**Background**

Paint-booth builders buy robots through dealers and install and service them on site. They need a six-axis painting robot that carries a rotary atomizer in solvent vapour. We are a machine builder, with no casting dies and no machine to grind gear teeth.

**Goals**

- Carry 15 kg, atomizer included.
- Put the spray cup 2,450 mm from the shoulder axis.
- Reach 160°/s at waist, shoulder and elbow, and 375, 430 and 545°/s at the three wrist axes, counted from the arm outward.
- Swing 280° at the waist and 900° at each wrist axis.
- Turn the atomizer's mount at least 120° away from the arm's line.
- Lead a hose bundle 55 mm across to the atomizer with no loop outside the wrist.
- Return to a taught point within 0.5 mm, from any direction.
- Allow greasing, and inspection of whatever limits the travel of waist, shoulder and elbow, with hand tools and without parting a joint.

**Constraints**

- 400 robots a year.
- At most 600 kg with the atomizer.
- Pressurized enclosure to IEC 60079-2: purged with five times its free volume, then held 50 Pa above the booth. The booth supplies air for it at 4 bar.
- The steel floor plate has four M20 threads on a 510 mm square.
- The controller stands outside the booth, with 400 V servo amplifiers on a 565 V bus. Three cables of 32, 12 and 10 mm arrive with plugs fitted, the largest 120 x 43 mm.
- The atomizer is bought complete and weighs 6 kg. It has an M150 x 2 ring nut, is 316 mm long to its bend, and runs 198 mm further at 65° to the cup.

## Design

**What the reach asks of the shoulder**

The atomizer gives away some of the reach for nothing. From the last wrist axis crossing to its bend is 440 mm, then 198 mm at 65°, which makes 554 mm in a straight line. Arms of about 1,850 mm would meet 2,450 mm, but only in one stretched pose. I take 1,100 mm for the inner arm and 1,050 mm for the outer. With the atomizer's body in line and its nose aimed sideways, the cup is still 2,150 + 41 + 440 + 84 = 2,715 mm out along the arm.

Now the shoulder. I estimate 104 kg for the inner arm at 0.5 m, 88 kg for elbow and outer arm at 1.35 m, 20 kg of wrist at 2.1 m and 15 kg at 2.55 m. That is about 250 kg·m, or 2,500 Nm, with everything level. The elbow carries about 630 Nm on the same basis.

A 22 Nm motor through 143:1 gives 22 x 143 x 0.87 = 2,700 Nm, and at 4,000 rpm it turns the arm at 168°/s. Waist and shoulder share this drive. The elbow has an 8 Nm motor, also at 143:1, rated 970 Nm. The shoulder's static margin is only 8%, so acceleration draws on the 6,000 Nm peak.

A motor in line with its reducer would be simpler, but it would fill the axis where the cables must pass. So the motor stands 140 mm off the axis and drives a hollow cycloidal reducer through 22 and 90 teeth. That leaves a 77 mm way through waist and shoulder. The elbow's motor is 102 mm off, with a 52 mm way. Each reducer's own bearings carry the link. Twelve M12 screws on a 108 mm radius hold the large ones: at 65 kN each and 0.15 friction, 12 x 65 x 0.15 x 0.108 = 12.6 kNm.

**Getting hoses round two corners**

A wrist with three crossing axes is compact, but its middle is full of gears, and a 55 mm bundle would have to loop outside. I use a hollow wrist with two slanted joints. Two 45° bends would turn the mount by 90° at most; two of 70° turn it by 140°.

Motors at the wrist would block the bore. They would also move nearly 10 kg of motors and gearheads about 0.9 m outward, which costs the shoulder some 90 Nm of the 200 it has spare. So the three 1.9 Nm motors sit at the root of the outer arm, and three 28 x 4 mm tubes run forward to pinions of 20 teeth. These drive three ring gears of 64 teeth, side by side. With the 16:1 gearheads that is 51.2:1: 84 Nm at J4, and 5,000 / 51.2 = 98 rpm, or 586°/s.

The first ring turns the first knuckle. The other two turn nested sleeves, whose bevel gears drive J5 directly and J6 through a double idler. The bore is 70 mm, and 65 mm inside two PA12 liners that keep hoses and grease apart.

At J4, 15 kg acts at up to 0.40 m: 15 x 9.81 x 0.40 = 59 Nm, plus a little for the knuckles. J5 sees 15 x 9.81 x 0.32 = 47 Nm against 81. A 15 kg load on top of the atomizer would ask about 85 Nm of J4, just over its rating, so the payload has to include it.

Unground teeth need room for quench distortion. I give each wrist mesh 0.12 mm of backlash and set the bevels with graded shims. This decision shows up again under repeatability.

**Castings, and one extrusion**

The drives alone weigh about 200 kg and the rest some 340 kg, most of it aluminium castings. With the same walls in iron, the robot would be far over 600 kg. At 400 a year without dies, sand casting in A356 suits base, turret, inner arm, elbow and knuckles. It asks for draft, 3 mm of stock on machined faces, and cores that can be held and cleaned out.

The inner arm is an open trough with ribs, closed by a flat 5 mm plate. A closed box would be stiffer, but nobody could reach the cable clamps or carrier screws in it. The turret's neck is 24 mm thick, as it carries the whole tilting moment.

The outer arm has a constant section, so it is a 6063 extrusion 520 mm long, with a channel for the hoses and chambers for the shafts. About 325 Nm at its root puts 325 / 0.218 = 1.5 kN into each outer wall of 300 mm², or 5 MPa. Its root flange is welded on first and the far end milled afterwards, so welding can't tilt the wrist. The weld costs the 6063 about half its strength there, and has yet to be worked out for fatigue and for a blow on the stops.

Spur gears are hobbed from 42CrMo4 and their teeth hardened; bevel teeth are milled. The three slim pinion shafts are case-hardened 16MnCr5.

**Stopping a runaway arm**

Peak torque puts 6,000 / 0.169 = 36 kN on a stop, and the arm's weight up to 2,500 / 0.169 = 15 kN. A full-speed overrun of waist or shoulder brings an estimated 2.2 kJ. A pad that folds 20 mm at 125 kN would absorb 2.5 kJ, but a drive that still pushes adds 36 x 20 = 720 J, too much for it. So each pad there is a mild steel cup 46 mm long with a 4.5 mm wall, which should fold at about 138 kN. It needs 2,200 / (138 - 36 - 15) = 25 mm. That presses 42 mm of wall into 17 mm, where its 360 mm² become 360 x 42 / 17 = 890 mm², as much as a solid disc of 34 mm. Wider than the 30 mm pad, that is solid metal, and the force nears 138 x 42 / 17 = 340 kN, while the casting yields at 165 x 38 x 35 = 219 kN. So the pad is too short: a longer one, with holder and window to suit, must be drawn before release, and how far it folds before the force climbs is to be tested. Its holder plugs 35 mm deep into the casting: 138,000 / (38 x 35) = 104 MPa, against a yield of 165.

The elbow's overrun brings about 0.4 kJ. Soft aluminium pads 14 mm long would take that in 8 mm, at 50 kN on average, with nothing left for the drive's 20 x 8 = 160 J. With drive and weight pushing, they need 400 / (50 - 20 - 5) = 16 mm. They are 34 mm long and should give 34 x 8 / 14 = 19 mm. At all three joints the holders and their windows in the castings are long enough for the pads to pass.

The blow's 138 x 0.169 = 23 kNm is more than friction holds at the large reducer's case, 12 x 65 x 0.15 x 0.168 = 20 kNm, and the screws could work loose. So each stop block's dowel runs on through the case into the housing. At the large reducers it is 20 mm thick and takes the rest, (23.3 - 19.7) / 0.165 = 22 kN, or 22,000 / (20 x 20) = 55 MPa on the casting. Its hole there has 0.1 mm of play all round, as the pilot centres the case. The case may turn a little, so the axis has to be mastered again after such a crash.

The holders go in from behind the base's lid and the long cover. Two screws free each one with its pads while the joint stays closed. At the waist, the encoder plug has to be pulled first, and the holder guided by hand, as it passes only 1 mm over the encoder board.

**Air, cables and grease**

A valve lets in 300 l/min, which leave through a flow switch and relief valve at the elbow. Nine minutes at no less than 200 l/min is 1,800 l, against an estimated 305 l of free room. A regulator then holds 0.5 kPa, and a switch watches the 50 Pa limit. Covers seat on metal round FKM gaskets.

The cables pass a 180 x 90 mm window with their plugs on. The bus is 565 V, so all phases lie in 830 V inserts. J1 and J2 peak at 11 x 6,000 / 2,700 = 24 A on 40 A contacts. The purge circuits have sockets of their own, over 50 mm from other terminals.

One harness follows the hollow joints and is clamped on both sides of each at mid-range. The worst twist is at the elbow: 155° over 340 mm. At the three main joints, grease enters at outside fittings and leaves by a drain plug in the driven link, which is opened first.

**Building it**

Base and turret are joined in a turnover stand, because the waist's screws go in from below. Inner arm, elbow and outer arm follow. The wrist is built and shimmed on a bench, then slides over the three pinions as a unit. Harness, stop holders, grease and covers come next, and the atomizer last.

**Against the brief**

- Payload: met from the elbow outward on static torque, 15 kg including the atomizer. At the shoulder it is to be tested, as the 8% margin rests on estimated masses. If the weighed parts use it up, the motor must be stronger.
- Reach: met, 2,750 mm to the cup's centre.
- Speed: met by the gearing for each axis alone, at 160°/s for the main axes and 375, 430 and 545°/s in the wrist. Wrist axes moving together share the ring gears' 586°/s. Lifting the level arm at full speed takes 2,500 x 2.79 / 0.87 = 8 kW from a 4.5 kW motor; that isn't shown to be allowed, and has to be checked on its torque curve.
- Swing: met, 310° at the waist and 1,080° at each wrist axis. The wrist has no hard stops and relies on the controller. Hose life in twist is to be tested.
- Turning the mount: met, 140°. The atomizer's nut then passes the wrist collar by only about 3 mm.
- Hoses: met for room, 65 mm at the narrowest. The liners bend on a 45 mm radius, so a 12 mm hose on the bundle's inside runs at 45 - 27.5 + 6 = 24 mm. Plain hose usually kinks there, so it must be spiral-reinforced, and whether the largest hoses then follow without kinking is to be tested.
- Repeatability: missed from any direction. Gear play is about 6, 13 and 24 arcmin at J4, J5 and J6, or 1.2, 2.1 and 1.3 mm at the cup, and the shaft splines add 0.03 / 7.2 / 3.2 = 1.3 mrad to each, or 0.8, 0.7 and 0.2 mm. The main spur stages add 0.2 / 112.5 / 35 = 0.05 mrad, or 0.14 mm, at waist and shoulder each. Approaches from one side may hold 0.5 mm; that is to be tested. To meet the target, split gears and couplings with springs must take up the play, and gearheads and main reducers must have less of it than usual: 1 arcmin at the waist is already 0.8 mm at full reach. The friction and tooth load that the springs add have to be worked out, as do the room for split bevel gears and a way to keep split teeth in line while the wrist slides over its pinions. Whether such reducers can be bought is open. Is that worth its price to you?
- Service: met. The wrist too is greased from outside, by a nipple on the outer arm's end flange and plugs in both knuckles. Each stop holder comes out with its pads, though narrowly at the waist. The pads' crushing force and travel are to be tested.
- Mass: met, 538 kg.
- Pressurized enclosure: purge volume and leakage are to be tested.
- Floor, cables and atomizer: met. A blow on the shoulder's stop loads the anchors most: 138 x 0.169 = 23 kNm, or 23 / 0.72 = 32 kN on one of them with the arm over a corner. The foot yields under its washer at 695 x 165 = 115 kN, so the preload must lie between the two.
- Volume and shop: met, with sand castings and no tooth grinding.

The model that follows has no split gears or sprung couplings yet. They and the choice of gearheads and reducers wait for your answer. Don't release it for building until waist and shoulder have longer pads and the pads' crushing force and travel have been tested, as those stops protect people.

design.py (build123d, millimetres) builds the pieces and their assembly, and ends with product, the parts list, where each made piece names the folder of its shop programs. Its other words: bodies: what moves as one, the first standing still; joins: how the copies of a body hold; joints: a tree, each at 0 in the pose drawn; stops: copies that meet at the end of a range; couples: gears, screws, belts and cables; springs: their two ends; order: each copy with the way it comes from, and how far; show: about six seconds of the product at work; stands: false if it is held, hung or bolted down; mounted: what a wall, door or bench holds; part_of: the larger machine; yearly: how many are made in a year; spec: the ratings, loads, sizes and flows of such a product; drives: what moves each axis; tools: tool points with their payload; harnesses: wires and cables with their ends, holds and runs, cut to length. Part 1 of 6:

FILE: design.py
"""Six-axis pressurized painting robot with a hollow offset wrist and a rotary atomizer."""
import math
from collections import defaultdict
from dataclasses import dataclass
from functools import cache

from build123d import *


# ---------------------------------------------------------------- axes and pose
SHOULDER_HEIGHT, INNER_ARM, OUTER_ARM = 910, 1100, 1050
SLANT, WRIST_OFFSET, FLANGE_FACE = 70, 120, 100
WAIST_ANGLE, SHOULDER_ANGLE, ELBOW_ANGLE = -20, -2, 37.5
J4_ANGLE, J5_TEETH_ON, J6_TEETH_ON = -107, -21, -8  # J5 and J6 stand whole ring-gear teeth on, so that the wrist slides over its pinions
J1_LIMIT, J2_LIMIT, J3_LIMIT, WRIST_LIMIT = 155, 135, 155, 540

# ---------------------------------------------------------------- shop sizes
STOCK, DRAFT = 3, 1.5  # machining stock and draft of the sand castings
GRIP, FIT, SLIP, LEAD = 0.006, 0.015, 0.025, 0.5  # on a bearing journal's radius; off a keyed shaft's; off a pilot's; lead-in chamfer
GASKET_SHEET, GASKET, JOINT_GAP = 2, 1.6, 4  # gaskets as cut, and the depth of their recesses
GASKET_LAND, GASKET_INSET, RECESS_CORNER = 3, 4, 10.5  # each cover seats on a land of metal, which limits the squeeze and hides the gasket's edge
LIP_PRESS, FACE_PRESS, O_RING, O_RING_GROOVE = 0.3, 1, 2, (2.7, 1.6)  # seals are drawn unsqueezed
# Screws get thread locker, which also seals through holes; bolted metal faces round grease and purge air get flange sealant
PITCH = {3: 0.5, 4: 0.7, 5: 0.8, 6: 1, 8: 1.25, 10: 1.5, 12: 1.75, 16: 2, 20: 2.5}
CLEAR = {3: 3.4, 4: 4.5, 5: 5.5, 6: 6.6, 8: 9, 10: 11, 12: 13.5, 20: 22}
HEAD = {3: 5.5, 4: 7, 5: 8.5, 6: 10, 8: 13, 10: 16, 12: 18, 20: 30}
HEX_KEY = {3: 2.5, 4: 3, 5: 4, 6: 5, 8: 6, 10: 8, 12: 10, 16: 8, 20: 17}
KEYS = {14: (5, 5, 25, 3), 19: (6, 6, 20, 3.5), 28: (8, 7, 25, 4), 80: (10, 6, 28, 3)}  # parallel keys by shaft: width, height, length, depth in the shaft
CIRCLIPS = {19: (1.2, 18), 28: (1.5, 26.6)}  # DIN 471 by shaft: thickness, groove


def polar(r, angle):
    return r * math.cos(math.radians(angle)), r * math.sin(math.radians(angle))


def bolt_circle(r, count, start=0):
    return [polar(r, start + 360 * k / count) for k in range(count)]


def both_x(*points):
    return [*points, *((-x, y) for x, y in reversed(points) if x)]


def both_y(*points):
    return [*points, *((x, -y) for x, y in reversed(points) if y)]


def frame(origin, x, z):
    return Plane(origin, x, z).location


def top(z):
    return Pos(0, 0, z)


def under(z):
    return Pos(0, 0, z) * Rot(180, 0, 0)


@dataclass(eq=False)
class Holes:
    """Like holes in one face. `at` lies in the face, its z pointing out of the metal."""
    at: Location
    points: list
    d: float
    depth: float
    thread: float = 0  # tapped length; d is then the thread's size
    sink: float = 0
    flat: bool = False
    ream: bool = False

    def spots(self, lift=0):
        return [self.at * Pos(x, y, lift) for x, y in self.points]


def tapped(at, points, d, length, edge=0):
    return Holes(at, points, d, length + 3 * PITCH[d], thread=length, sink=edge and d + 2 * edge)


def pin_seats(at, points, pin):
    """Blind holes for a round dowel and for a diamond pin's shank, which the mating face shuts in."""
    d, _, depth = pin
    return {name: Holes(at, [spot], size, depth + 1, ream=True) for name, spot, size in zip(("dowel", "diamond pin"), points, (d, DIAMOND_SHANK))}


def zero_mark(at):
    """A drilled witness dot. Two stand in line across a joint at its zero, where the axis is mastered"""
    return Holes(at * top(1), [(0, 0)], 3, 2.5)


# ---------------------------------------------------------------- motors and main drives
@dataclass(eq=False)
class Motor:
    """AC servo motor. Its flange face is z = 0 and its shaft points up."""
    name: str
    flange: float
    flange_t: float
    pilot: float
    bolt_r: float
    bolt: int
    shaft: int
    shoulder: float
    seat: float
    stator: float
    brake: float
    encoder: float
    sockets: tuple  # power, encoder: the mouth, with z pointing out

    @property
    def bolts(self):
        return bolt_circle(self.bolt_r, 4, 45)


def side_socket(r, angle, z, turn=0):
    return Rot(0, 0, angle) * Pos(r, 0, z) * Rot(0, 90, turn)


MAIN_MOTOR = Motor("Main motor", flange=174, flange_t=18, pilot=114.3, bolt_r=100, bolt=12, shaft=28, shoulder=42, seat=28,
                   stator=165, brake=55, encoder=38, sockets=(side_socket(86, 135, -192, 90), side_socket(58, 135, -239, 90)))
ELBOW_MOTOR = Motor("Elbow motor", flange=130, flange_t=13, pilot=110, bolt_r=72.5, bolt=8, shaft=19, shoulder=21, seat=24,
                    stator=115, brake=42, encoder=32, sockets=(side_socket(62, 135, -136, 90), side_socket(45, 135, -173, 90)))
WRIST_MOTOR = Motor("Wrist motor", flange=60, flange_t=8, pilot=50, bolt_r=35, bolt=4, shaft=14, shoulder=3, seat=27,
                    stator=80, brake=32, encoder=22, sockets=(under(-138) * Pos(0, 11), under(-138) * Pos(0, -11)))


@dataclass(eq=False)
class Stop:
    """A dowelled block on the reducer's flange runs against one of two crush pads. Their holder plugs into the driven link from behind its cover."""
    name: str
    r: float  # of both teeth, in the middle of the link's pocket
    width: float
    tooth: float
    foot: float
    dowel_r: float
    dowel: tuple
    pad_d: float
    pad_bore: float
    pad_len: float
    pad_floor: float
    pad_screw: tuple  # size, length
    plug_arc: float  # degrees each way, to the centres of its ends
    plug_depth: float
    ear_arc: float
    ear_t: float
    ear_screw: int

    def __post_init__(self):
        self.meets = 2 * math.degrees(math.asin((self.tooth + self.pad_len) / (2 * self.r)))  # between the teeth, when a pad touches
        self.dowel_in_block = self.foot - 1
        self.ear_bolts = both_y(polar(self.r, self.ear_arc))

    def faces(self, spread=0):
        """A tooth's two faces, each square to the chord along which a pad is crushed."""
        return [Rot(0, 0, side * spread / 2) * Pos(self.r, 0) * Rot(0, 0, side * self.meets / 2) * frame((0, side * self.tooth / 2, 0), (1, 0, 0), (0, side, 0))
                for side in (1, -1)]


# The drives' peak torques put 36 and 20 kN on a tooth, which the pads bear. At full speed, reach and load, with the rotor, J1 and J2 bring 2.2 kJ and J3 0.4 kJ.
# The main pad, a mild steel cup, must fold by 25 mm at about 138 kN, which is to be tested; the elbow's, of soft aluminium, is upset by 19 mm and ends at 80 kN.
# The holders' plugs then press 104 and 89 MPa into the castings, which yield at 165.
MAIN_STOP = Stop("Stop", r=169, width=38, tooth=24, foot=20, dowel_r=165, dowel=(20, 65), pad_d=30, pad_bore=21, pad_len=46, pad_floor=4, pad_screw=(5, 12),
                 plug_arc=18, plug_depth=35, ear_arc=30, ear_t=16, ear_screw=35)
ELBOW_STOP = Stop("Elbow stop", r=123, width=30, tooth=16, foot=19, dowel_r=120, dowel=(16, 50), pad_d=22, pad_bore=8, pad_len=34, pad_floor=3, pad_screw=(4, 8),
                  plug_arc=17, plug_depth=30, ear_arc=30, ear_t=14, ear_screw=30)
STOP_BLOCKS = {"J1": ("Stop block", 0, 0), "J2": ("Shoulder stop block", 180, 38), "J3": ("Elbow stop block", 0, 0)}  # angle on the flange; degrees added to the tooth


@dataclass(eq=False)
class Drive:
    """Hollow cycloidal reducer with its spur stage. z = 0 is the housing's seat, +z the driven link; the motor stands on +x."""
    name: str
    motor: Motor
    ratio: float
    module: float
    wheel_teeth: int
    pinion_teeth: int
    pilot_r: float
    pilot_len: float
    flange_r: float
    flange_t: float
    case_bolt_r: float
    carrier_r: float
    carrier_bolt_r: float
    bolt: int
    output: float  # the carrier's face
    link_floor: float  # the link's inner face, under the carrier screws
    motor_face: float
    motor_thread: float
    input_r: float
    tube_r: float
    lip_r: float
    pocket_r: float
    seal_r: float
    stop: Stop
    drain: int  # thread of the plug through which spent grease leaves the driven link
    drain_angle: float

    def __post_init__(self):
        self.offset = self.module * (self.wheel_teeth + self.pinion_teeth) / 2
        self.wheel_seat = -self.pilot_len - 13
        self.pinion_room = self.module * (self.pinion_teeth / 2 + 1) + 3
        self.pocket_floor = self.output - CARRIER_PILOT
        self.motor_at = Pos(self.offset, 0, self.motor_face)
        self.case_bolts = bolt_circle(self.case_bolt_r, 12, 15)
        self.carrier_bolts = bolt_circle(self.carrier_bolt_r, 12, 15)
        self.wheel_bolts = bolt_circle(self.input_r - 7.5, 6)
        self.tube_bolts = bolt_circle(self.tube_r + 8, 3, 60)
        self.dowel = [(self.carrier_bolt_r, 0)]
        self.pin_hole = Holes(top(self.output), self.dowel, CARRIER_PIN[0], CARRIER_PIN[2], flat=True)
        self.stop_bolts = both_y(self.case_bolts[0])
        self.holder_seat = self.pocket_floor + self.stop.plug_depth
        self.drain_r = self.carrier_r - 11
        self.gear_floor = self.motor_face + self.motor.flange_t + 4

    def housing_holes(self, at):
        return {"case": tapped(at, self.case_bolts, self.bolt, 2 * self.bolt),
                "motor": tapped(at * self.motor_at * under(0), self.motor.bolts, self.motor.bolt, self.motor_thread)}

    def stop_dowel_hole(self, at, axis):
        """The stop block's dowel reaches through the case into the housing, and catches a case that slips. Its play leaves the centring to the pilot."""
        d, length = self.stop.dowel
        return Holes(at * Rot(0, 0, STOP_BLOCKS[axis][1]), [(self.stop.dowel_r, 0)], d + 2 * DOWEL_CATCH, length - self.stop.dowel_in_block - self.flange_t + 1)

    def link_holes(self, at, holder, skin_r):
        """Grease that has crossed the reducer leaves its carrier by the drain way, and the link by a bore in its web."""
        web, toward = self.link_floor - self.output, at * Rot(0, 0, self.drain_angle)
        return {"carrier": Holes(at * top(self.link_floor), self.carrier_bolts, CLEAR[self.bolt], web + 1),
                "tube": tapped(at * top(self.link_floor), self.tube_bolts, 5, 12),
                "dowel": Holes(at * under(self.output), self.dowel, CARRIER_PIN[0], web + 2, ream=True),
                "stop holder": tapped(holder * top(self.holder_seat), self.stop.ear_bolts, self.bolt, 2 * self.bolt),
                "drain way": Holes(toward * under(self.output), [(self.drain_r, 0)], GREASE_WAY, web / 2),
                "drain": Holes(toward * side_socket(skin_r, 0, self.output + web / 2), [(0, 0)], self.drain, skin_r - self.drain_r + GREASE_WAY, thread=14)}


FITTING_HEIGHT, PLUG_STUD, PLUG_SUNK, GREASE_WAY = 14, 10, 2, 8
CARRIER_PILOT, SEAL_SEAT, LIP_WIDTH, WHEEL_WEB, TUBE_FLANGE, TUBE_WALL = 5, 5, 8, 10, 6, 3
STOP_GRIP, STOP_GAP, HOLDER_PLAY, CLAMP_RING_T = 5, 2, 0.1, 5
DOWEL_M6, DOWEL_PRESS, DOWEL_CATCH = 0.008, 0.02, 0.1  # on a hardened dowel's radius; off its hole in a stop block; play round it in the housing
# Beside a pilot or a round dowel, a diamond pin clocks the piece: it bears on two lands, and lets their distance stray by 0.12 or more
DIAMOND_SHANK, DIAMOND_LAND, DIAMOND_PLAY = 10, 2, 0.06
CARRIER_PIN, ROOT_PIN, FLANGE_PIN = (10, 24, 12), (8, 36, 13), (8, 24, 12)  # head's diameter, length, and how far it is pressed in
MAIN = Drive("Main", MAIN_MOTOR, ratio=35, module=2.5, wheel_teeth=90, pinion_teeth=22, pilot_r=150, pilot_len=45, flange_r=184, flange_t=25,
             case_bolt_r=168, carrier_r=128, carrier_bolt_r=108, bolt=12, output=85, link_floor=108, motor_face=-122, motor_thread=29, input_r=64,
             tube_r=42.5, lip_r=50, pocket_r=190, seal_r=203, stop=MAIN_STOP, drain=16, drain_angle=180)
ELBOW = Drive("Elbow", ELBOW_MOTOR, ratio=37, module=2, wheel_teeth=81, pinion_teeth=21, pilot_r=108, pilot_len=30, flange_r=135, flange_t=18,
              case_bolt_r=122, carrier_r=90, carrier_bolt_r=74, bolt=10, output=68, link_floor=88, motor_face=-82, motor_thread=14, input_r=49,
              tube_r=30, lip_r=36, pocket_r=140, seal_r=150, stop=ELBOW_STOP, drain=12, drain_angle=90)
MOUNT_SEAT, MOUNT_R, MOUNT_PILOT_R, MOUNT_PILOT, MOUNT_PLAY, MOUNT_BOLT_R, MOUNT_GRIP = -100, 146, 124, 3, 0.12, 137, 37  # the J1 and J2 motors' mounts
MOUNT_HOLES = {"screws": tapped(top(MOUNT_SEAT), bolt_circle(MOUNT_BOLT_R, 8, 22.5), 8, 15), "dowel": Holes(top(MOUNT_SEAT), [(-MOUNT_BOLT_R, 0)], 8, 14, ream=True)}
WAIST_SEAT, SHOULDER_SEAT, ELBOW_SEAT = 330, 180, 200
JOINT_FACE = 211  # the turret's and the elbow's rim, from the arm's plane

# ---------------------------------------------------------------- base
BASE_HALF, BASE_CORNER, BASE_TOP_HALF, BASE_TOP_CORNER = 297, 156, 252, 138
BELLY, FOOT_TOP, BASE_KNEE, BASE_TOP, BASE_WALL = 20, 33, 98, 283, 16
FOOT_GAP, FOOT_ROUND, ANCHOR = 134, 42, 255
ANCHOR_SEAT, ANCHOR_WASHER = FOOT_TOP - 1, 3
ANCHOR_GRIP = ANCHOR_SEAT + ANCHOR_WASHER  # the M20 x 70 anchor bolts are drawn down to the floor, without their 35 mm in the booth's steel floor plate
NECK_R, NECK_BLEND, RING_R, RING_BOTTOM, RING_TOP = 218, 10, 232, 326, 378
NOTCH_WIDTH, NOTCH_FLOOR, NOTCH_BACK = 90, 228, 232
BOX_FACE, BOX_Z, BOX_WIDTH, BOX_HEIGHT, BOX_RIM, LID = 301, 140, 290, 216, 26, 4
PORT_FACE, PORT_PAD_WIDTH, PORT_PAD_TOP, PORT_Z, PORT_R = 299, 136, 215, 148, 20
REAR_PAD_WIDTH, REAR_PAD_TOP = 300, 165
PAD_WALL = 21  # both pads and the box are cored out from inside to this wall
ENTRY_Z, ENTRY_WINDOW, ENTRY_DEPTH, ENTRY_FRAME = 96, (180, 90), PAD_WALL + STOCK, (220, 130, 16)  # the controller's cables pass it with their plugs on
BLOCK_Y, BLOCK_SEAT, BLOCK_SIZE = 259, RING_BOTTOM - JOINT_GAP, (26, 64, 67)  # seated level with the rim
BELLY_HOLE_R, BELLY_PLATE_R, BELLY_PLATE = 220, 246, 8
BELLY_FACE = BELLY - 3
BOX_AT = frame((0, BOX_FACE, BOX_Z), (-1, 0, 0), (0, 1, 0))
BLOCK_AT = Pos(0, BLOCK_Y, BLOCK_SEAT) * Rot(0, 0, 90)
PORT_AT = frame((0, -PORT_FACE, PORT_Z), (1, 0, 0), (0, -1, 0))
ENTRY_AT = frame((-PORT_FACE, 0, ENTRY_Z), (0, -1, 0), (-1, 0, 0))
WAIST_IN_BASE = under(WAIST_SEAT)
WAIST_HOLDER = WAIST_IN_BASE * Rot(0, 0, -75)  # behind the box's lid; J1 stops at 156 degrees each way

# ---------------------------------------------------------------- cable brackets and the base's tray
BRACKET_T, BRACKET_WIDTH, BRACKET_FOOT, BRACKET_TIP, CLAMP_PITCH = 4, 58, 30, 30, 40
BRACKETS = {"Cable bracket": 150, "Elbow bracket": 200}  # heights; the tall one leaves 340 mm of harness on the J3 axis
CLAMP_SIZE = (58, 30, 42)
TRUNK_D, ARM_BUNDLE_D = 26, 20
FOOT_BOLTS = both_y((20, CLAMP_PITCH / 2))
BRACKET_EARTH, CLAMP_SIDE_EARTH = frame((BRACKET_T, 0, 60), (0, 0, 1), (1, 0, 0)), frame((0, -21, 92), (0, -1, 0), (-1, 0, 0))
BASE_BRACKET = WAIST_IN_BASE * Pos(59, 0, MAIN.link_floor)  # its clamp and earth screws face the cable entry
PANEL_T, PANEL_WIDTH, PANEL_HEIGHT, PANEL_FOOT = 4, 272, 165, 35
PANEL_ON_PLATE = Rot(0, 0, 90) * Pos(92, -14, BELLY_PLATE)  # plugs, cell and regulator face the lid
BELLY_PLATE_AT = top(BELLY_FACE - BELLY_PLATE)
PANEL_AT = BELLY_PLATE_AT * PANEL_ON_PLATE
PANEL_BOLTS = both_y((22, 90))
PANEL_FRONT = frame((PANEL_T, 0, 0), (0, 1, 0), (1, 0, 0))
SOCKET_CENTRE, SOCKET_SIZE, SOCKET_BOLTS, SOCKET_MOUTH, SOCKET_BACK = (62, 52), (112, 35), both_y(*both_x((65, 16))), 29, 8  # bulkhead housing, size 24 B
SOCKET_FLANGE, SOCKET_BODY = (140, 43), (120, 43)
# Its hinged frame has a leading earth contact and six slots for Han-Modular crimp inserts. Those for brakes and earths lie nearest the encoder board.
INSERT_KINDS = {"CC Protected": (4, 40, 830, 6), "E Protected": (6, 16, 830, 4), "EE": (8, 16, 400, 4), "DD": (12, 10, 250, 2.5)}  # pins, amps, volts, largest mm2
INSERTS = {"A": "CC Protected", "B": "CC Protected", "C": "E Protected", "D": "E Protected", "E": "EE", "F": "DD"}
INSERT_PITCH, FRAME_EARTH = 14.7, 50
INSERT_X = {slot: INSERT_PITCH * ((len(INSERTS) - 1) / 2 - k) for k, slot in enumerate(INSERTS)}
BOARD_CENTRE, BOARD_SIZE, BOARD_T, BOARD_SPACER = (-70, 60), (110, 100), 1.6, 10  # J1's stop holder comes out over the board's sockets
BOARD_BOLTS, BOARD_RIVETS = both_y(*both_x((50, 45))), both_x((23.55, 41), (8.5, -32))  # rivets of the D-sub 25 and the cell holder
PURGE_CENTRES = REGULATOR_CENTRE, VALVE_CENTRE, SWITCH_CENTRE = (34, 128), (74, 128), (116, 128)
PURGE_PITCH, PURGE_HEIGHT, REGULATOR_KNOB, VALVE_COIL = 56, 36, 12, 10  # J1's stop holder passes the flat coil
# The purge's three intrinsically safe circuits have sockets of their own, which face the cable entry, over 50 mm from all other terminals.
PURGE_BRACKET_ON_PLATE, PURGE_BRACKET_WIDTH, PURGE_BRACKET_HEIGHT, PURGE_BRACKET_BOLTS = Pos(-165, -55, BELLY_PLATE), 100, 100, both_y((20, 35))
PURGE_SOCKETS = {"Flow": ("A", (32, 80)), "Switch": ("B", (0, 80)), "Valve": ("D", (-32, 80))}  # coding, place on the bracket's leg
M12_THREAD, M12_PITCH, M12_TAIL, M12_CUP, M12_NUT, M12_PINS = 16, 1.5, 15, 4, 3, bolt_circle(2.75, 4, 45)  # panel socket, IEC 61076-2-101


def shifted(centre, points):
    return [(centre[0] + x, centre[1] + y) for x, y in points]


PANEL_HOLES = {name: tapped(PANEL_FRONT, points, d, PANEL_T + 2) for name, points, d in (
    ("socket", shifted(SOCKET_CENTRE, SOCKET_BOLTS), 4), ("board", shifted(BOARD_CENTRE, BOARD_BOLTS), 3), ("earth", [(109, 84)], 4),
    ("purge", [p for c in PURGE_CENTRES for p in shifted(c, both_y((0, PURGE_PITCH / 2)))], 4))}
BREATHERS = tapped(top(BELLY_PLATE), [(15, 55), (-135, 55)], 8, BELLY_PLATE + 3)  # the regulator's and the pressure switch's ways to the booth's air
PURGE_BRACKET_HOLES = tapped(PURGE_BRACKET_ON_PLATE, PURGE_BRACKET_BOLTS, 6, BELLY_PLATE + 2)
TRAY_HOLES = [tapped(PANEL_ON_PLATE, PANEL_BOLTS, 6, BELLY_PLATE + 2), PURGE_BRACKET_HOLES, BREATHERS]
ANCHORS = both_y(*both_x((ANCHOR, ANCHOR)))
BASE_HOLES = MAIN.link_holes(WAIST_IN_BASE, WAIST_HOLDER, NOTCH_BACK) | {
    "anchor seat": Holes(top(FOOT_TOP), ANCHORS, 42, FOOT_TOP - ANCHOR_SEAT, flat=True),
    "anchor": Holes(top(ANCHOR_SEAT), ANCHORS, CLEAR[20], FOOT_TOP),
    "lid": tapped(BOX_AT, [(x * (BOX_WIDTH / 2 - 12), y * (BOX_HEIGHT / 2 - 12)) for x in (-1, 0, 1) for y in (-1, 0, 1) if x or y], 6, 14),
    "belly": tapped(under(BELLY_FACE), bolt_circle(BELLY_PLATE_R - 14, 16), 6, 14),
    "port": tapped(PORT_AT, both_x((31, 0)), 6, 13),
    "entry": tapped(ENTRY_AT, both_y(*both_x((ENTRY_FRAME[0] / 2 - 12, ENTRY_FRAME[1] / 2 - 12), (0, ENTRY_FRAME[1] / 2 - 12))), 6, 11),
    "block": tapped(BLOCK_AT, both_y((0, 18)), 10, 20),
    "bracket": tapped(BASE_BRACKET, FOOT_BOLTS, 6, 13)}
DRAIN_SEAT_R, DRAIN_SEAT_LEN = 13, 39  # leads J1's spent grease out of the rear notch

# ---------------------------------------------------------------- turret: x forward, y toward the inner arm
TURRET_BOTTOM, TURRET_WALL, TURRET_RIM, RIM_DEPTH = 412, 12, 27, 24
TURRET_NARROW, TURRET_WIDE = (222, -315), (256, 105)  # half width and y, at the dome's side and at the crease
TURRET_CHEEK, CHEEK_HALF, TURRET_CORNER, BOSS_R = 198, 215, 50, 221
NECK_WALL = 24  # the neck carries the whole tilting moment, and feeds the mastering pad as the casting freezes
SEAM_FOOT, SEAM_LEAN = 488, 30
DOME_INSET, DOME_WALL, DOME_FLANGE, DOME_ROUND, DOME_CROWN = 25, 7, 10, 24, 16
DOME_PROFILE = [(120, 1182), (-70, 1142), (-190, 1094), (-310, 1032), (-393, 947), (-431, 860), (-437, 785), (-416, 695), (-368, 605), (-305, 525), (-255, 470)]
PAD_HEIGHT = 44
PADS = [(-235, 100, 460), (-105, 100, 840)]  # fork pocket pads: from y, to y, z
FACET_TOP = 938  # the flat over the upper pad ends in an edge
EYE_AT, SHOULDER_MARK = Pos(196, 48, 1106), Pos(141, 193, 1096)
EYE_BOSS_R, EYE_WEB, SEAT_RUN_OUT = 23, 96, 5  # the dome's seat is milled only so far past its edge, and the eye's boss stands whole beside it
SEAM_AT = Pos(0, TURRET_NARROW[1], SEAM_FOOT) * Rot(90 - SEAM_LEAN, 0, 0)
WAIST_IN_TURRET = Rot(0, 0, -105) * under(WAIST_SEAT)  # the J1 motor lifts out beside the J2 motor
SHOULDER_IN_TURRET = frame((0, SHOULDER_SEAT, SHOULDER_HEIGHT), (1, 0, -1), (0, 1, 0))
MOTOR_WALL = SHOULDER_SEAT + MAIN.motor_face
WAIST_BRACKET, MOUNT_BRACKET = frame((-140, MOTOR_WALL, 790), (-1, 0, 0), (0, -1, 0)), under(MAIN.motor_face) * Rot(0, 0, 135) * Pos(52, 0)
MOUNT_BACK_HOLES = {"motor": MAIN.housing_holes(Location())["motor"], "bracket": tapped(MOUNT_BRACKET, FOOT_BOLTS, 6, 13),
                    "grease": tapped(under(MAIN.motor_face), [(0, -100), (-100, 0)], 8, 28)}  # inlet, and the vent for the first fill
TURRET_TAPER = math.degrees(math.atan2(TURRET_WIDE[0] - TURRET_NARROW[0], TURRET_WIDE[1] - TURRET_NARROW[1]))
TURRET_FRONT = Pos(*TURRET_WIDE) * Rot(0, 0, -TURRET_TAPER) * frame((0, -TURRET_WIDE[1], 0), (0, 1, 0), (1, 0, 0))
TURRET_BACK = Pos(-TURRET_WIDE[0], TURRET_WIDE[1]) * Rot(0, 0, TURRET_TAPER) * frame((0, -TURRET_WIDE[1], 0), (0, -1, 0), (-1, 0, 0))
PAD_RISE, PAD_BOLTS = 3, [(-205, 460), (25, 460), (25, 840)]
TURRET_RIDGE = 5  # the flat sides rise so far toward the parting, for draft
PLUG_SEATS = [Pos(0, y, z) * Rot(0, 0, turn + math.copysign(math.degrees(math.atan2(TURRET_RIDGE, half)), x)) * frame((x, 0, 0), (1, 0, 0), (0, -1, 0))
              for y, z, turn, half, places in ((TURRET_NARROW[1] - TURRET_RIDGE, 456, 0, TURRET_NARROW[0], (-83, 83)),
                                               (TURRET_CHEEK + TURRET_RIDGE, 508, 180, CHEEK_HALF, (-30,))) for x in places]
WAIST_HOLES, SHOULDER_HOLES = ({"case": MAIN.housing_holes(at)["case"], "stop dowel": MAIN.stop_dowel_hole(at, axis),
                                "heads": Holes(at * top(-MAIN.pilot_len), MOUNT_HOLES["screws"].points, 15, -MOUNT_SEAT - MOUNT_GRIP - MAIN.pilot_len, flat=True),
                                "screws": Holes(at * top(MOUNT_SEAT + MOUNT_GRIP), MOUNT_HOLES["screws"].points, CLEAR[8], MOUNT_GRIP + 1),
                                "dowel": Holes(at * top(-MAIN.pilot_len), MOUNT_HOLES["dowel"].points, 8, 2 - MOUNT_SEAT - MAIN.pilot_len, ream=True)}
                               for axis, at in (("J1", WAIST_IN_TURRET), ("J2", SHOULDER_IN_TURRET)))
DOME_BOLTS = both_x((77, 9), (214, 110), (221, 280), (228, 450), (206, 615), (98, 745))
TURRET_HOLES = {"dome": tapped(SEAM_AT, DOME_BOLTS, 6, 13), "eye": tapped(EYE_AT, [(0, 0)], 20, 34),
                "front pads": tapped(TURRET_FRONT * top(PAD_RISE), PAD_BOLTS, 12, 18, LEAD),
                "back pads": tapped(TURRET_BACK * top(PAD_RISE), [(-y, z) for y, z in PAD_BOLTS], 12, 18, LEAD),
                "bracket": tapped(WAIST_BRACKET, FOOT_BOLTS, 6, 13), "mark": zero_mark(SHOULDER_MARK * Pos(0, 9)),
                **{f"plug {k + 1}": tapped(at, [(0, 0)], 16, 16) for k, at in enumerate(PLUG_SEATS)}}

# ---------------------------------------------------------------- inner arm: x from shoulder to elbow, z along their axes
ARM_R = (222, 166)  # outline at the shoulder and at the elbow
ARM_BACK, ARM_LIP, ARM_RIM, ARM_COVER, ARM_WALL, ARM_INSET, ARM_ROUND = 246, 373, 393, 5, 11, 9, 26
HUB_FACE, HUB_INSET, HUB_FLOOR = JOINT_FACE + JOINT_GAP, 3, 284
RIB, RIB_TOP, CLAMP_BOSS, CLAMP_X = 10, 305, 325, (450, 650)
ARM_SCREW_INSET = 11
SHOULDER_IN_ARM, ELBOW_IN_ARM = top(SHOULDER_SEAT), Pos(INNER_ARM, 0, ELBOW_SEAT) * Rot(0, 0, 180)


def arm_screws():
    big, small = (r - ARM_SCREW_INSET for r in ARM_R)
    side = [(INNER_ARM * k / 10, big + (small - big) * k / 10) for k in range(1, 10)]
    return ([polar(big, 270 - 30 * k) for k in range(7)] + side + shifted((INNER_ARM, 0), [polar(small, 90 - 36 * k) for k in range(6)])
            + [(x, -y) for x, y in reversed(side)])


ARM_HOLDERS = SHOULDER_HOLDER, ELBOW_HOLDER = SHOULDER_IN_ARM * Rot(0, 0, 135), ELBOW_IN_ARM * Rot(0, 0, 180)  # J2 stops at 137 degrees each way, J3 at 156
SHOULDER_ZERO = math.degrees(math.atan2(SHOULDER_MARK.position.X, SHOULDER_MARK.position.Z - SHOULDER_HEIGHT))
ARM_SHOULDER_HOLES = MAIN.link_holes(SHOULDER_IN_ARM, SHOULDER_HOLDER, ARM_R[0] - 4)  # drains under the barrel
ARM_ELBOW_HOLES = ELBOW.link_holes(ELBOW_IN_ARM, ELBOW_HOLDER, ARM_R[1] + 3)  # drains through the rear rib
ARM_EARTH = Pos(570, 60, 280)
ARM_CLAMPS = [Pos(x, 0, CLAMP_BOSS) * Rot(0, 0, 90) for x in CLAMP_X]
ARM_HOLES = {"cover": tapped(top(ARM_RIM), arm_screws(), 6, 13), "earth": tapped(ARM_EARTH, [(0, 0)], 4, 8),
             "clamps": tapped(top(CLAMP_BOSS), both_y(*((x, CLAMP_PITCH / 2) for x in CLAMP_X)), 6, 13),
             "mark": zero_mark(side_socket(ARM_R[0] - 2 * HUB_INSET, SHOULDER_ZERO, HUB_FACE + 6)),
             "elbow mark": zero_mark(Pos(INNER_ARM, 0) * side_socket(ARM_R[1] + 1.5, 90, HUB_FACE + 6))}

# ---------------------------------------------------------------- elbow: x along the outer arm, y along J3
ELBOW_FRONT, ELBOW_FRONT_HALF, ELBOW_SHOULDER, ELBOW_HALF, ELBOW_REAR = 268, 139, 140, 184, -75
ELBOW_SIDE, ELBOW_WALL, ELBOW_FRONT_WALL, ELBOW_RIM, ELBOW_RING_R = 136, 10, 22, 25, 158
ELBOW_SEAM_Y, ELBOW_SEAM_LEAN, ELBOW_DRAFT = -128, 16, 1.1
ELBOW_PADS = ((-56, 50, 6, 260), (77, 130, 3, 140))  # equipment pads: middle, width, rise, length across the housing
ELBOW_PAD_AT = Pos(ELBOW_PADS[1][0], ELBOW_SIDE, ELBOW_HALF + ELBOW_PADS[1][2]) * Rot(ELBOW_DRAFT, 0, 0)
# Lugs on the ring. The dotted one meets the inner arm's front rib at J3 = 0, with the arm straight
# The plain one meets that rib with the arm folded by 127.5 degrees, where the mastering is checked.
ELBOW_ZERO_LUG, ELBOW_CHECK_LUG = 90, -37.5
ELBOW_RING_AT = frame((0, ELBOW_SIDE, 0), (1, 0, 0), (0, 1, 0))
PAN_TOP, PAN_HALF, PAN_CREASE, PAN_REAR, PAN_TAPER, PAN_WALL, PAN_FLANGE, PAN_ROUND = -178, 145, 135, -73, 5.5, 5, 10, 20
ELBOW_SEAM_AT = Pos(ELBOW_FRONT, ELBOW_SEAM_Y) * Rot(0, 0, -ELBOW_SEAM_LEAN) * Rot(90, 0, 0)
ELBOW_FACE_AT = frame((ELBOW_FRONT, 0, 0), (0, 1, 0), (1, 0, 0))
DRIVE_IN_ELBOW = frame((0, ELBOW_SEAT, 0), (-1, 0, 0), (0, 1, 0))
ELBOW_BRACKET = frame((0, ELBOW_SEAT + ELBOW.motor_face, -34), (0, 0, -1), (0, -1, 0))
PAN_BOLTS = both_y((-12, 102), (-135, 166), (-250, 168), (-370, 168), (-482, 120), (-535, 0))
ROOT_BOLTS, ROOT_DOWELS = both_y((-108, 80), (-106, 121), (-62, 124), (-14, 124)), both_y((-38, 124))
MOTOR_WINDOW = both_y((-117, 33), (-80, 103), (-13, 103))
PORT_PLATE_Y, PORT_PLATE_HALF, PORT_PLATE_T, PUMP_PORTS, PUMP_PORT_R, VENT = (8, 124), 126, 8, both_y((60, 61)), 15, (34, 0)
VENT_BORE, VENT_THREAD, VENT_STUD, VENT_WINDOW_R, FLOW_SWITCH_R, FLOW_SWITCH_LEN, PORT_GASKET_RIM = 12, 16, 18, 16, 14, 60, 18
PORT_CAP_R, PORT_CAP_T, PORT_CAP_BOLTS, CAP_RECESS_R = 28, 5, bolt_circle(21.5, 3, 90), 26.5
PUMP_BOLTS, PORT_PLATE_STEP = [(28, -35), (-28, 35)], (5, 2)  # blind threads beside each port; the step along the plate's outer edge
ELBOW_DRIVE_HOLES = ELBOW.housing_holes(DRIVE_IN_ELBOW) | {"stop dowel": ELBOW.stop_dowel_hole(DRIVE_IN_ELBOW, "J3")}
ELBOW_HOLES = {"cover": tapped(ELBOW_SEAM_AT, PAN_BOLTS, 6, 14), "root": tapped(ELBOW_FACE_AT, ROOT_BOLTS, 8, 15),
               "hold-down": Holes(DRIVE_IN_ELBOW, both_y(*ELBOW.case_bolts[2:5:2]), 8, ELBOW_SEAT - ELBOW_SIDE + ELBOW_WALL + 1),  # four of the case's holes go through, for the mill's screws
               **pin_seats(ELBOW_FACE_AT, ROOT_DOWELS, ROOT_PIN),
               "port plate": tapped(ELBOW_FACE_AT, both_y((19, 115), (113, 115), (113, 0)), 6, 14),
               "bracket": tapped(ELBOW_BRACKET, FOOT_BOLTS, 6, 10), "pad": tapped(ELBOW_PAD_AT, both_x((55, -12), (55, -124)), 6, 6),
               "mark": zero_mark(ELBOW_RING_AT * side_socket(ELBOW_RING_R + 11, ELBOW_ZERO_LUG, JOINT_FACE - ELBOW_SIDE - 6)),
               "grease": Holes(DRIVE_IN_ELBOW * side_socket(ELBOW_RING_R + 4, 0, -44), [(0, 0)], 8, 38, thread=14)}  # into the pinion's room

# ---------------------------------------------------------------- outer arm and wrist: z along J4, 0 where J5 crosses it
PLATE_BACK = ELBOW_FRONT - OUTER_ARM
MOTOR_PLATE_T, ROOT_FLANGE_T, END_FLANGE_T, ROOT_X, ROOT_HALF = 10, 12, 20, (-126, 2), 136
COLLAR_BACK, COLLAR_KNEE, COLLAR_FRONT, COLLAR_SCREW_SEAT, SCALLOP = -220, -196, -66, -186, 18
# The collar's lobes run out at its nose, so that the atomizer's nut passes them with the wrist fully bent.
COLLAR_REAR, COLLAR_NOSE = (123, (-82, 95), 27), (101, (-46, 61), 26)  # radius, lobe centre, lobe radius
BEAM_START, BEAM_END, BEAM_WALL, CHANNEL_R = PLATE_BACK + MOTOR_PLATE_T + ROOT_FLANGE_T, COLLAR_BACK - END_FLANGE_T, 6, 46
BEAM_OUTLINE = [(-117, 0), (-92, 94), (-82, 98), (-74, 112), (-24, 112), (-18, 102), (-8, 100)]
BEAM_BOLTS, BEAM_DOWELS, BEAM_BOSS_R, BEAM_GRIP = both_y((-94, 50), (-50, 102), (-17, 58)), both_y((-51, 27)), 9, 11  # the end flange's, in extruded bosses
SHAFT_R, SHAFT_ANGLES = 84, (124, 236, 180)  # J4, J5, J6
SHAFTS = [polar(SHAFT_R, a) for a in SHAFT_ANGLES]
KEEPERS, KEEPER = [polar(SHAFT_R, a + side) for a in SHAFT_ANGLES for side in (-18.5, 18.5)], (2.65, 7.5, 1.2)  # washers over the shafts' bearings
SHAFT_PASS, SHAFT_BEARING, SLEEVE_BEARING, GUIDE_R = 37, (20, 42, 12), (80, 100, 10), 42
# Each pinion's nose runs in a needle bearing HK1612, in a boss of the collar
HK_BORE = 16  # shaft diameter, inside the needles
HK_OD = 22  # outside diameter, once pressed in
HK_L = 12  # width
HK_NEEDLE = 2  # needle diameter
HK_N = 22  # needles
HK_WALL = 1.0  # cup wall
NOSE_BEARING, NOSE_BOSS_FACE, NOSE_BOSS_R, NOSE_BOSS_LEN = (HK_BORE, HK_OD), -141, 16, 16
GEARHEAD_LEN, GEARHEAD_PILOT, GEARHEAD_BOLT_R, GEARHEAD_NECK_R, GEARHEAD_RATIO = 75, 40, 26, 8.5, 16
GEARHEAD_SHOULDER, COUPLING_FLOAT = 14, 2  # each coupling slides on its spline, and so takes up the beam's tolerance and growth
# DIN 5480 16 x 0.8 x 18, whose flanks bear 14 MPa at rated torque and 33 at peak. It runs in grease, between an O-ring and a cap in the tube
SPLINE_TEETH, SPLINE_LEN, SPLINE_PITCH_R, SPLINE_TOOTH, SPLINE_PLAY, SPLINE_SHAFT_R, SPLINE_HUB_R = 18, 26, 7.2, 1.67, 0.03, (7.04, 7.92), (7.2, 8.08)
COUPLING_R, COUPLING_SKIRT, SOCKET_LEN, DRIVE_TUBE, CROSS_PIN = 18, 11, 36, (28, 4), 6
COUPLING_LEN, COUPLING_GROOVE, TUBE_CAP_SEAT, TUBE_CAP_T = COUPLING_SKIRT + SPLINE_LEN + SOCKET_LEN, 3, 2.5, 4
CROSS_PINS = ((10, 90), (26, 0))  # along each socket, and round it
COUPLING_START = PLATE_BACK + GEARHEAD_SHOULDER + COUPLING_FLOAT - COUPLING_SKIRT
DRIVE_TUBE_START = COUPLING_START + COUPLING_LEN - SOCKET_LEN
DRIVE_TUBE_LEN = COLLAR_BACK - SHAFT_BEARING[2] - DRIVE_TUBE_START
RING_MODULE, RING_TEETH, SHAFT_TEETH, RING_WIDTH, RING_BACKS = 2, 64, 20, 16, (-162, -182, -202)
RING_TIP = RING_MODULE * (RING_TEETH / 2 + 1)
BACKLASH, PRESSURE_ANGLE = 0.1, 20  # backlash comes off each tooth
# Each wrist mesh has 0.12 of backlash: a spur mesh so takes up 0.16 of run-out, quench distortion and centre error, and a bevel mesh is set by graded shims
WRIST_BACKLASH, SHIM = 0.06, 0.5
PRESSER_T, PRESSER_PITCH, PRESSER_SLOT = 8, 1, (6, 2)  # threaded rings, set with locker, clamp the outer races of the sleeves' and the idler's bearings
RING_BEARING = (80, 96, 8)  # carries the J5 ring gear on the J6 sleeve, under its teeth
CAP_GAP = 0.3  # under a bearing cap's flange, so that its spigot clamps the race
WRIST_BORE_R, SLIM, CAP_SPIGOT, CAP_T, WRIST_SEAL, RETAINER = 35, 8, 6, 4, 2.5, (1.5, 3, 1)  # retaining rings: thick, wide, groove depth
J4_SEAT, J5_SEAT, J6_SEAT, IDLER_SEAT = 72, 57, 70, 56  # bearings' near faces from the crossing of the axes
LINER_BORE_R, LINER_BEND, LINER_LEG, LINER_PLAY, LINER_SOCKET_R, LINER_SEAL_R, LINER_SEAL = 32.5, 45, 44, 0.3, 37, 34.5, 4
SEAL_RING_LEN, SEAL_RING_GRIP, LINER_SEAL_STRETCH = 11, 0.02, 0.75
J5_SEAL_RING_LEN = SEAL_RING_LEN - SHIM  # a graded shim under it takes the float out of the J5 bearing's inner race
J4_R, J5_R, J6_R, IDLER_R, OUTER_SLEEVE_R, INNER_SLEEVE_R = 75, 65, 45, 50, 55, 40  # bearings' bores
HUB_BORE_R, HUB_FLANGE_T, J5_HUB_END, J5_SCREW_Z, J6_SHAFT_END, INNER_SLEEVE_END, J6_SCREW_Z = 67, 10, 88, 83, 88, 231, 210
KNUCKLE_1_R, KNUCKLE_1_FACE, KNUCKLE_2_R, KNUCKLE_2_FACE = (86, 82), -61, (78, 68), 76
KNUCKLE_1_END = J4_SEAT + SLIM - CAP_GAP  # short of the J4 ring gear's flange, so that its screws clamp the inner race
J5_SHOULDER = 5  # behind the J5 bearing's outer race, where its seat stands free in the bend
TOOL_FLANGE_R, TOOL_BOLT_R, ADAPTER_R, ADAPTER_T, NUT_PITCH = 64, 55, 75, 24, 2
ATOMIZER_R, ATOMIZER_KNEE, ATOMIZER_BEND, NOSE_START, NOSE_END, BELL_END = 81, 440, 65, 84, 186, 198
J5_IN_KNUCKLE, J6_IN_KNUCKLE = Rot(0, SLANT, 0), top(WRIST_OFFSET) * Rot(0, SLANT, 0)


@dataclass(eq=False)
class Cap:
    """Ring that clamps a wrist bearing's outer race and carries its seal. z = 0 is the housing's face."""
    name: str
    bearing_r: float
    seat: float
    r: float
    bolts: list

    @property
    def face(self):
        return self.seat + SLIM + CAP_SPIGOT


J4_CAP = Cap("J4", J4_R, -J4_SEAT - SLIM, 97, bolt_circle(91, 12, 15))
J5_CAP = Cap("J5", J5_R, J5_SEAT, 82, bolt_circle(77, 10, 18))
J6_CAP = Cap("J6", J6_R, J6_SEAT, 68, bolt_circle(61, 8, 22.5))


@dataclass(eq=False)
class Bevel:
    """Straight bevel with stub teeth that meshes with its like across the wrist's slant. The apex is z = 0"""
    teeth: int
    toe_r: float
    heel_r: float
    front: float
    module = 4
    addendum, dedendum, cone = 3.2, 4.2, 90 - SLANT / 2

    @property
    def distance(self):
        return self.module * self.teeth / 2 / math.sin(math.radians(self.cone))

    @property
    def blank(self):
        slope = math.tan(math.radians(self.cone) + math.atan(self.addendum / self.distance))
        return [(self.toe_r, self.front), (self.front * slope, self.front), (self.heel_r, self.heel_r / slope)]

    def flank(self, height, side):
        """A point of the gap on +x, on the back cone, `height` above the pitch line (Tredgold's involute)."""
        cone = math.radians(self.cone)
        pitch = self.distance * math.tan(cone)
        teeth = 2 * pitch / self.module
        angle = math.pi / teeth - half_tooth(self.module, teeth, pitch + height, WRIST_BACKLASH)
        rise = (pitch + height) * math.cos(angle) - pitch
        return Vector(self.distance * math.sin(cone) + rise * math.cos(cone), side * (pitch + height) * math.sin(angle),
                      self.distance * math.cos(cone) - rise * math.sin(cone))


J5_BEVEL, J6_BEVEL = Bevel(32, 55, 66.7, 37), Bevel(23, 39, 48.5, 25)
J5_ANGLE, J6_ANGLE = J5_TEETH_ON * 360 / RING_TEETH, J6_TEETH_ON * 360 / RING_TEETH - 360 / J6_BEVEL.teeth


def radial(r, z, angles):
    return [side_socket(r, a, z) for a in angles]


COLLAR_BOLTS, COLLAR_REAR_BOLTS = both_y((-99, 70), (-78, 103)), both_y(polar(110, 25), polar(110, 75))
J5_SCREW_ANGLES, J6_SCREW_ANGLES, J5_SCREW_SEAT, J6_SCREW_SEAT = (70, 114, 158, 202, 246, 290), range(45, 360, 90), 71, 45
J5_PIN_ANGLES, J5_PIN_FOOT = range(45, 360, 90), 59  # dowels that carry the torque and the tilt of J5
J5_PIN_LEN = 18
J5_PIN_THREAD = tapped(top(J5_PIN_LEN), [(0, 0)], 4, 6)  # ISO 8735: a puller screws in from outside
COLLAR_HOLES = {"cap": tapped(top(COLLAR_FRONT), J4_CAP.bolts, 3, 8),
                "screws": Holes(under(COLLAR_BACK), COLLAR_BOLTS, CLEAR[8], COLLAR_SCREW_SEAT - COLLAR_BACK + 1),
                "rear screws": tapped(under(COLLAR_BACK), COLLAR_REAR_BOLTS, 8, 17),
                "dowels": Holes(under(COLLAR_BACK), both_y(polar(110, 50)), 8, 14, ream=True),
                "nose bearings": Holes(under(NOSE_BOSS_FACE), SHAFTS, NOSE_BEARING[1] - 0.03, NOSE_BOSS_LEN + 3, sink=NOSE_BEARING[1] + 2 * LEAD, ream=True),
                "mark": zero_mark(side_socket(COLLAR_NOSE[0] + 1, 90, COLLAR_FRONT - 4))}
END_FLANGE_HOLES = {"screws": tapped(top(END_FLANGE_T), COLLAR_BOLTS, 8, END_FLANGE_T + 3), "keepers": tapped(top(END_FLANGE_T), KEEPERS, 5, 11),
                    "grease": tapped(top(END_FLANGE_T), both_y(polar(82, 60)), 8, END_FLANGE_T + 3),  # inlet and vent of the collar's gear room
                    "rear screws": Holes(top(END_FLANGE_T), COLLAR_REAR_BOLTS, CLEAR[8], END_FLANGE_T + 1)}
END_FLANGE_PINS = pin_seats(top(END_FLANGE_T), COLLAR_HOLES["dowels"].points, FLANGE_PIN)

END_FLANGE_FIXING = {"screw heads": Holes(top(END_FLANGE_T), BEAM_BOLTS, 14, END_FLANGE_T - BEAM_GRIP, flat=True),
                     "screws": Holes(top(BEAM_GRIP), BEAM_BOLTS, CLEAR[8], BEAM_GRIP + 1),
                     "dowels": Holes(top(END_FLANGE_T), BEAM_DOWELS, 8, END_FLANGE_T + 2, ream=True)}
BEAM_END_HOLES = {"screws": tapped(top(BEAM_END - BEAM_START), BEAM_BOLTS, 8, 22), **pin_seats(top(BEAM_END - BEAM_START), BEAM_DOWELS, FLANGE_PIN)}
GEARHEAD_BOLTS = bolt_circle(GEARHEAD_BOLT_R, 4, 45)
MOTOR_PLATE_HOLES = {"gearheads": Holes(top(MOTOR_PLATE_T), [p for c in SHAFTS for p in shifted(c, GEARHEAD_BOLTS)], CLEAR[5], MOTOR_PLATE_T + 1),
                     "heads": Holes(top(MOTOR_PLATE_T), [p for c in SHAFTS for p in shifted(c, GEARHEAD_BOLTS)], 9.5, 5.5, flat=True),
                     "dowels": Holes(top(MOTOR_PLATE_T), ROOT_DOWELS, 8, MOTOR_PLATE_T + 2, ream=True)}
ROOT_FLANGE_HOLES = Holes(top(ROOT_FLANGE_T), ROOT_DOWELS, 8, ROOT_FLANGE_T + 2, ream=True)
BEAM_HOLES = tapped(frame((BEAM_OUTLINE[-1][0], 0, 0), (0, 1, 0), (1, 0, 0)), both_x((78, 125), (78, 370)), 8, BEAM_WALL + 3)
PORT_PLATE_HOLES = [tapped(top(PORT_PLATE_T), [VENT], VENT_THREAD, PORT_PLATE_T + 4),
                    tapped(top(PORT_PLATE_T), [p for c in PUMP_PORTS for p in shifted(c, PORT_CAP_BOLTS)], 4, PORT_PLATE_T + 2),
                    tapped(top(PORT_PLATE_T), [p for c in PUMP_PORTS for p in shifted(c, PUMP_BOLTS)], 4, 4)]
PORT_CAP_HOLES = [Holes(top(PORT_CAP_T), PORT_CAP_BOLTS, CLEAR[4], PORT_CAP_T + 1), tapped(top(PORT_CAP_T), [(0, 0)], 16, 14)]
J4_HUB_BOLTS, J5_RING_BOLTS, J6_SHAFT_BOLTS = bolt_circle(71, 12, 2), bolt_circle(51.5, 16), bolt_circle(40, 8, 22.5)
KNUCKLE_1_HOLES = {"hub": tapped(under(-KNUCKLE_1_END), [(x, -y) for x, y in J4_HUB_BOLTS], 4, 11.5), "cap": tapped(J5_IN_KNUCKLE * top(J5_CAP.face), J5_CAP.bolts, 3, 7.5)}
KNUCKLE_PLUGS = [tapped(frame((x, y, z), (1, 0, 0), (0, -1, 0)), [(0, 0)], 16, 19) for x, y, z in ((4, -84, -12), (14, -69, WRIST_OFFSET + 5))]
KNUCKLE_VENTS = [tapped(at, [(0, 0)], 8, 22) for at in radial(KNUCKLE_1_R[0], -53, (167, 270))]
KNUCKLE_1_MARKS = [zero_mark(side_socket(KNUCKLE_1_R[0] - 0.5, 180, KNUCKLE_1_FACE + 4)), zero_mark(J5_IN_KNUCKLE * side_socket(KNUCKLE_1_R[1], 100, J5_CAP.face - 4))]
KNUCKLE_2_MARKS = [zero_mark(side_socket(KNUCKLE_2_R[0], 280, KNUCKLE_2_FACE + 4)), zero_mark(J6_IN_KNUCKLE * side_socket(KNUCKLE_2_R[1], 180, J6_CAP.face - 4))]
KNUCKLE_SLOT_AT, KNUCKLE_SLOT = side_socket(66, J5_SCREW_ANGLES[4], 98), (6, 70)
KNUCKLE_2_HOLES = {"cap": tapped(J6_IN_KNUCKLE * top(J6_CAP.face), J6_CAP.bolts, 3, 8)}
KNUCKLE_2_RADIAL = [h for at in radial(J5_SCREW_SEAT, J5_SCREW_Z, J5_SCREW_ANGLES)
                    for h in (Holes(at * top(9), [(0, 0)], 9.5, 9, flat=True), Holes(at, [(0, 0)], CLEAR[5], 7))]
J4_HUB_HOLES = Holes(top(-J4_SEAT - SLIM), J4_HUB_BOLTS, CLEAR[4], HUB_FLANGE_T + 1)
J5_HUB_HOLES = [tapped(at, [(0, 0)], 5, 9) for at in radial(J5_R, J5_SCREW_Z, J5_SCREW_ANGLES)]
J5_HUB_PINS = [Holes(at, [(0, 0)], 6, 9, ream=True) for at in radial(J5_R + GRIP, J5_SCREW_Z, J5_PIN_ANGLES)]
KNUCKLE_2_PINS = [Holes(at, [(0, 0)], 6, 15, ream=True) for at in radial(KNUCKLE_2_R[0], J5_SCREW_Z, J5_PIN_ANGLES)]
OUTER_SLEEVE_END = -RING_BACKS[1] - RING_WIDTH
OUTER_SLEEVE_HOLES = tapped(top(OUTER_SLEEVE_END), J5_RING_BOLTS, 3, 9)
INNER_SLEEVE_HOLES = [tapped(at, [(0, 0)], 5, 7) for at in radial(INNER_SLEEVE_R, J6_SCREW_Z, J6_SCREW_ANGLES)]
J5_RING_HOLES = [Holes(under(0), J5_RING_BOLTS, 6.5, 3.5, flat=True), Holes(under(3.5), J5_RING_BOLTS, CLEAR[3], 13)]
J6_RING_START = -RING_BACKS[2] - RING_WIDTH
SLEEVE_FLOAT = 1  # a step on the J6 ring gear's hub keeps the sleeve bearing in its seat, and meets its inner ring only
J6_RING_LEN = -COLLAR_BACK - SLEEVE_FLOAT - J6_RING_START
J6_RING_HOLES = [h for at in radial(J6_SCREW_SEAT, J6_SCREW_Z - J6_RING_START, J6_SCREW_ANGLES)
                 for h in (Holes(at * top(3), [(0, 0)], 9.5, 3, flat=True), Holes(at, [(0, 0)], CLEAR[5], 7))]
J6_SHAFT_HOLES = tapped(top(J6_SHAFT_END), J6_SHAFT_BOLTS, 4, 10)
TOOL_FLANGE_HOLES = {"heads": Holes(top(FLANGE_FACE), J6_SHAFT_BOLTS, 7.5, 4.5, flat=True),
                     "screws": Holes(top(FLANGE_FACE - 4.5), J6_SHAFT_BOLTS, CLEAR[4], 8),
                     "tool": tapped(top(FLANGE_FACE), bolt_circle(TOOL_BOLT_R, 6, 30), 6, 13),
                     "dowel": Holes(top(FLANGE_FACE), [(TOOL_BOLT_R, 0)], 6, 13, ream=True)}
TOOL_FLANGE_MARK = zero_mark(side_socket(TOOL_FLANGE_R, 180, J6_SHAFT_END + 5))
ADAPTER_HOLES = {"heads": Holes(top(ADAPTER_T), TOOL_FLANGE_HOLES["tool"].points, 11, 14, flat=True),
                 "screws": Holes(top(ADAPTER_T - 14), TOOL_FLANGE_HOLES["tool"].points, CLEAR[6], 11),
                 "dowel": Holes(top(ADAPTER_T), [(TOOL_BOLT_R, 0)], 6, ADAPTER_T + 2, ream=True)}
BLOCK_GRIP = 28
BLOCK_HOLES = [Holes(top(BLOCK_SIZE[2]), BASE_HOLES["block"].points, 18, BLOCK_SIZE[2] - BLOCK_GRIP, flat=True),
               Holes(top(BLOCK_GRIP), BASE_HOLES["block"].points, CLEAR[10], BLOCK_GRIP + 1)]
CONDUIT_FLANGE_R, CONDUIT_FLANGE_T, CONDUIT_NECK, CONDUIT_SPIGOT, INLET_THREAD, INLET_STUD = 39, 9, 28, 6, 20, 16
INLET_LEN, CONDUIT_RECESS_R = CONDUIT_NECK + CONDUIT_SPIGOT, CONDUIT_FLANGE_R - 1.5
CONDUIT_HOLES = [Holes(top(CONDUIT_FLANGE_T), BASE_HOLES["port"].points, CLEAR[6], CONDUIT_FLANGE_T + 1), tapped(top(CONDUIT_NECK), [(0, 0)], INLET_THREAD, INLET_LEN + 5)]


# ================================================================ features that many pieces share
def outline(points, radius=0):
    with BuildSketch() as sketch:
        with BuildLine():
            Polyline(*points, close=True)
        make_face()
        if radius:
            fillet(sketch.vertices(), radius)
    return sketch.sketch


def rounded_box(width, height, radius, centre=(0, 0)):
    return outline(shifted(centre, both_y(*both_x((width / 2, height / 2)))), radius)


def discs(r, points=((0, 0),)):
    with BuildSketch() as sketch:
        with Locations(*points):
            Circle(r)
    return sketch.sketch


def arc_slot(r, width, arc):
    """Bent round the origin, `arc` degrees each way from +x to the centres of its ends."""
    with BuildSketch() as sketch:
        with BuildLine(mode=Mode.PRIVATE) as middle:
            CenterArc((0, 0), r, -arc, 2 * arc)
        SlotArc(middle.edge(), width)
    return sketch.sketch


def pad(sketch, at, height, taper=0, mode=Mode.ADD):
    """Extrudes a sketch from a frame, along that frame's z."""
    with BuildPart(mode=Mode.PRIVATE) as tool:
        extrude(sketch, height, dir=(0, 0, 1), taper=taper)
    add(at * tool.part, mode=mode)


def spin(profile, at=Location(), mode=Mode.ADD):
    """Revolves (radius, z) points about a frame's z."""
    with BuildPart(mode=Mode.PRIVATE) as tool:
        revolve(Plane.XZ * outline(profile), Axis.Z)
    add(at * tool.part, mode=mode)


def drum(r, z0, z1, at=Location(), mode=Mode.ADD, r1=None, bore=0):
    spin([(bore, z0), (r, z0), (r1 or r, z1), (bore, z1)], at, mode)


def bore(r, z0, z1, at=Location()):
    drum(r, z0, z1, at, Mode.SUBTRACT)


def face_off(at, width, height, depth=20):
    pad(rounded_box(width, height, 0), at, depth, mode=Mode.SUBTRACT)


def gasket_recess(sketch, at):
    pad(sketch, at * top(-GASKET), GASKET + 1, mode=Mode.SUBTRACT)


def drill(*tables):
    cuts = []
    for holes in tables:
        r = (holes.d - PITCH[holes.d] if holes.thread else holes.d) / 2
        mouth = [(holes.sink / 2, 0), (holes.d / 2, (holes.d - holes.sink) / 2)] if holes.sink else [(holes.d / 2, 0)]
        thread = [(holes.d / 2, -holes.thread), (r, -holes.thread)] if holes.thread else []
        with BuildPart(mode=Mode.PRIVATE) as tool:
            spin([(0, 0), *mouth, *thread, (r, -holes.depth), (0, -holes.depth - (0 if holes.flat else 0.6 * r))])
        cuts += [at * tool.part for at in holes.spots()]
    if cuts:
        add(cuts, mode=Mode.SUBTRACT)


def broken(profile):
    """A turned profile whose corners marked (radius, z, size) are chamfered."""
    points = []
    for k, (r, z, *size) in enumerate(profile):
        for other in (profile[k - 1], profile[(k + 1) % len(profile)]) if size else ():
            share = size[0] / math.dist((r, z), other[:2])
            points.append((r + (other[0] - r) * share, z + (other[1] - z) * share))
        points += [] if size else [(r, z)]
    return points


def cut_through(solid, at):
    """The section of a solid in a frame's plane, laid flat."""
    return (at.inverse() * solid).intersect(Face.make_rect(3000, 3000)).faces()[0]


# ================================================================ seats of the main drives
def housing_seat(d, rim):
    """(radius, floor, mouth) of each step that is bored for a reducer's case, under a rim `rim` above the seat."""
    return [(d.pocket_r, 0, rim), (d.pilot_r, -d.pilot_len - 1, 0)]


def link_seat(d, rim):
    """The same for the driven link, seen from its open side."""
    return [(d.seal_r, -rim - SEAL_SEAT, -rim), (d.pocket_r, -d.pocket_floor, -rim - SEAL_SEAT), (d.carrier_r, -d.output, -d.pocket_floor)]


def motor_seats(d):
    """(centre, steps) in the motor wall: the motor's pilot and the cable tube's way."""
    wall = d.motor_face - d.gear_floor - MOUNT_PILOT - 0.5
    return [((d.offset, 0), [(d.motor.pilot / 2, -6, 0), (d.pinion_room, wall, -6)]), ((0, 0), [(d.tube_r + 1, wall, 0)])]
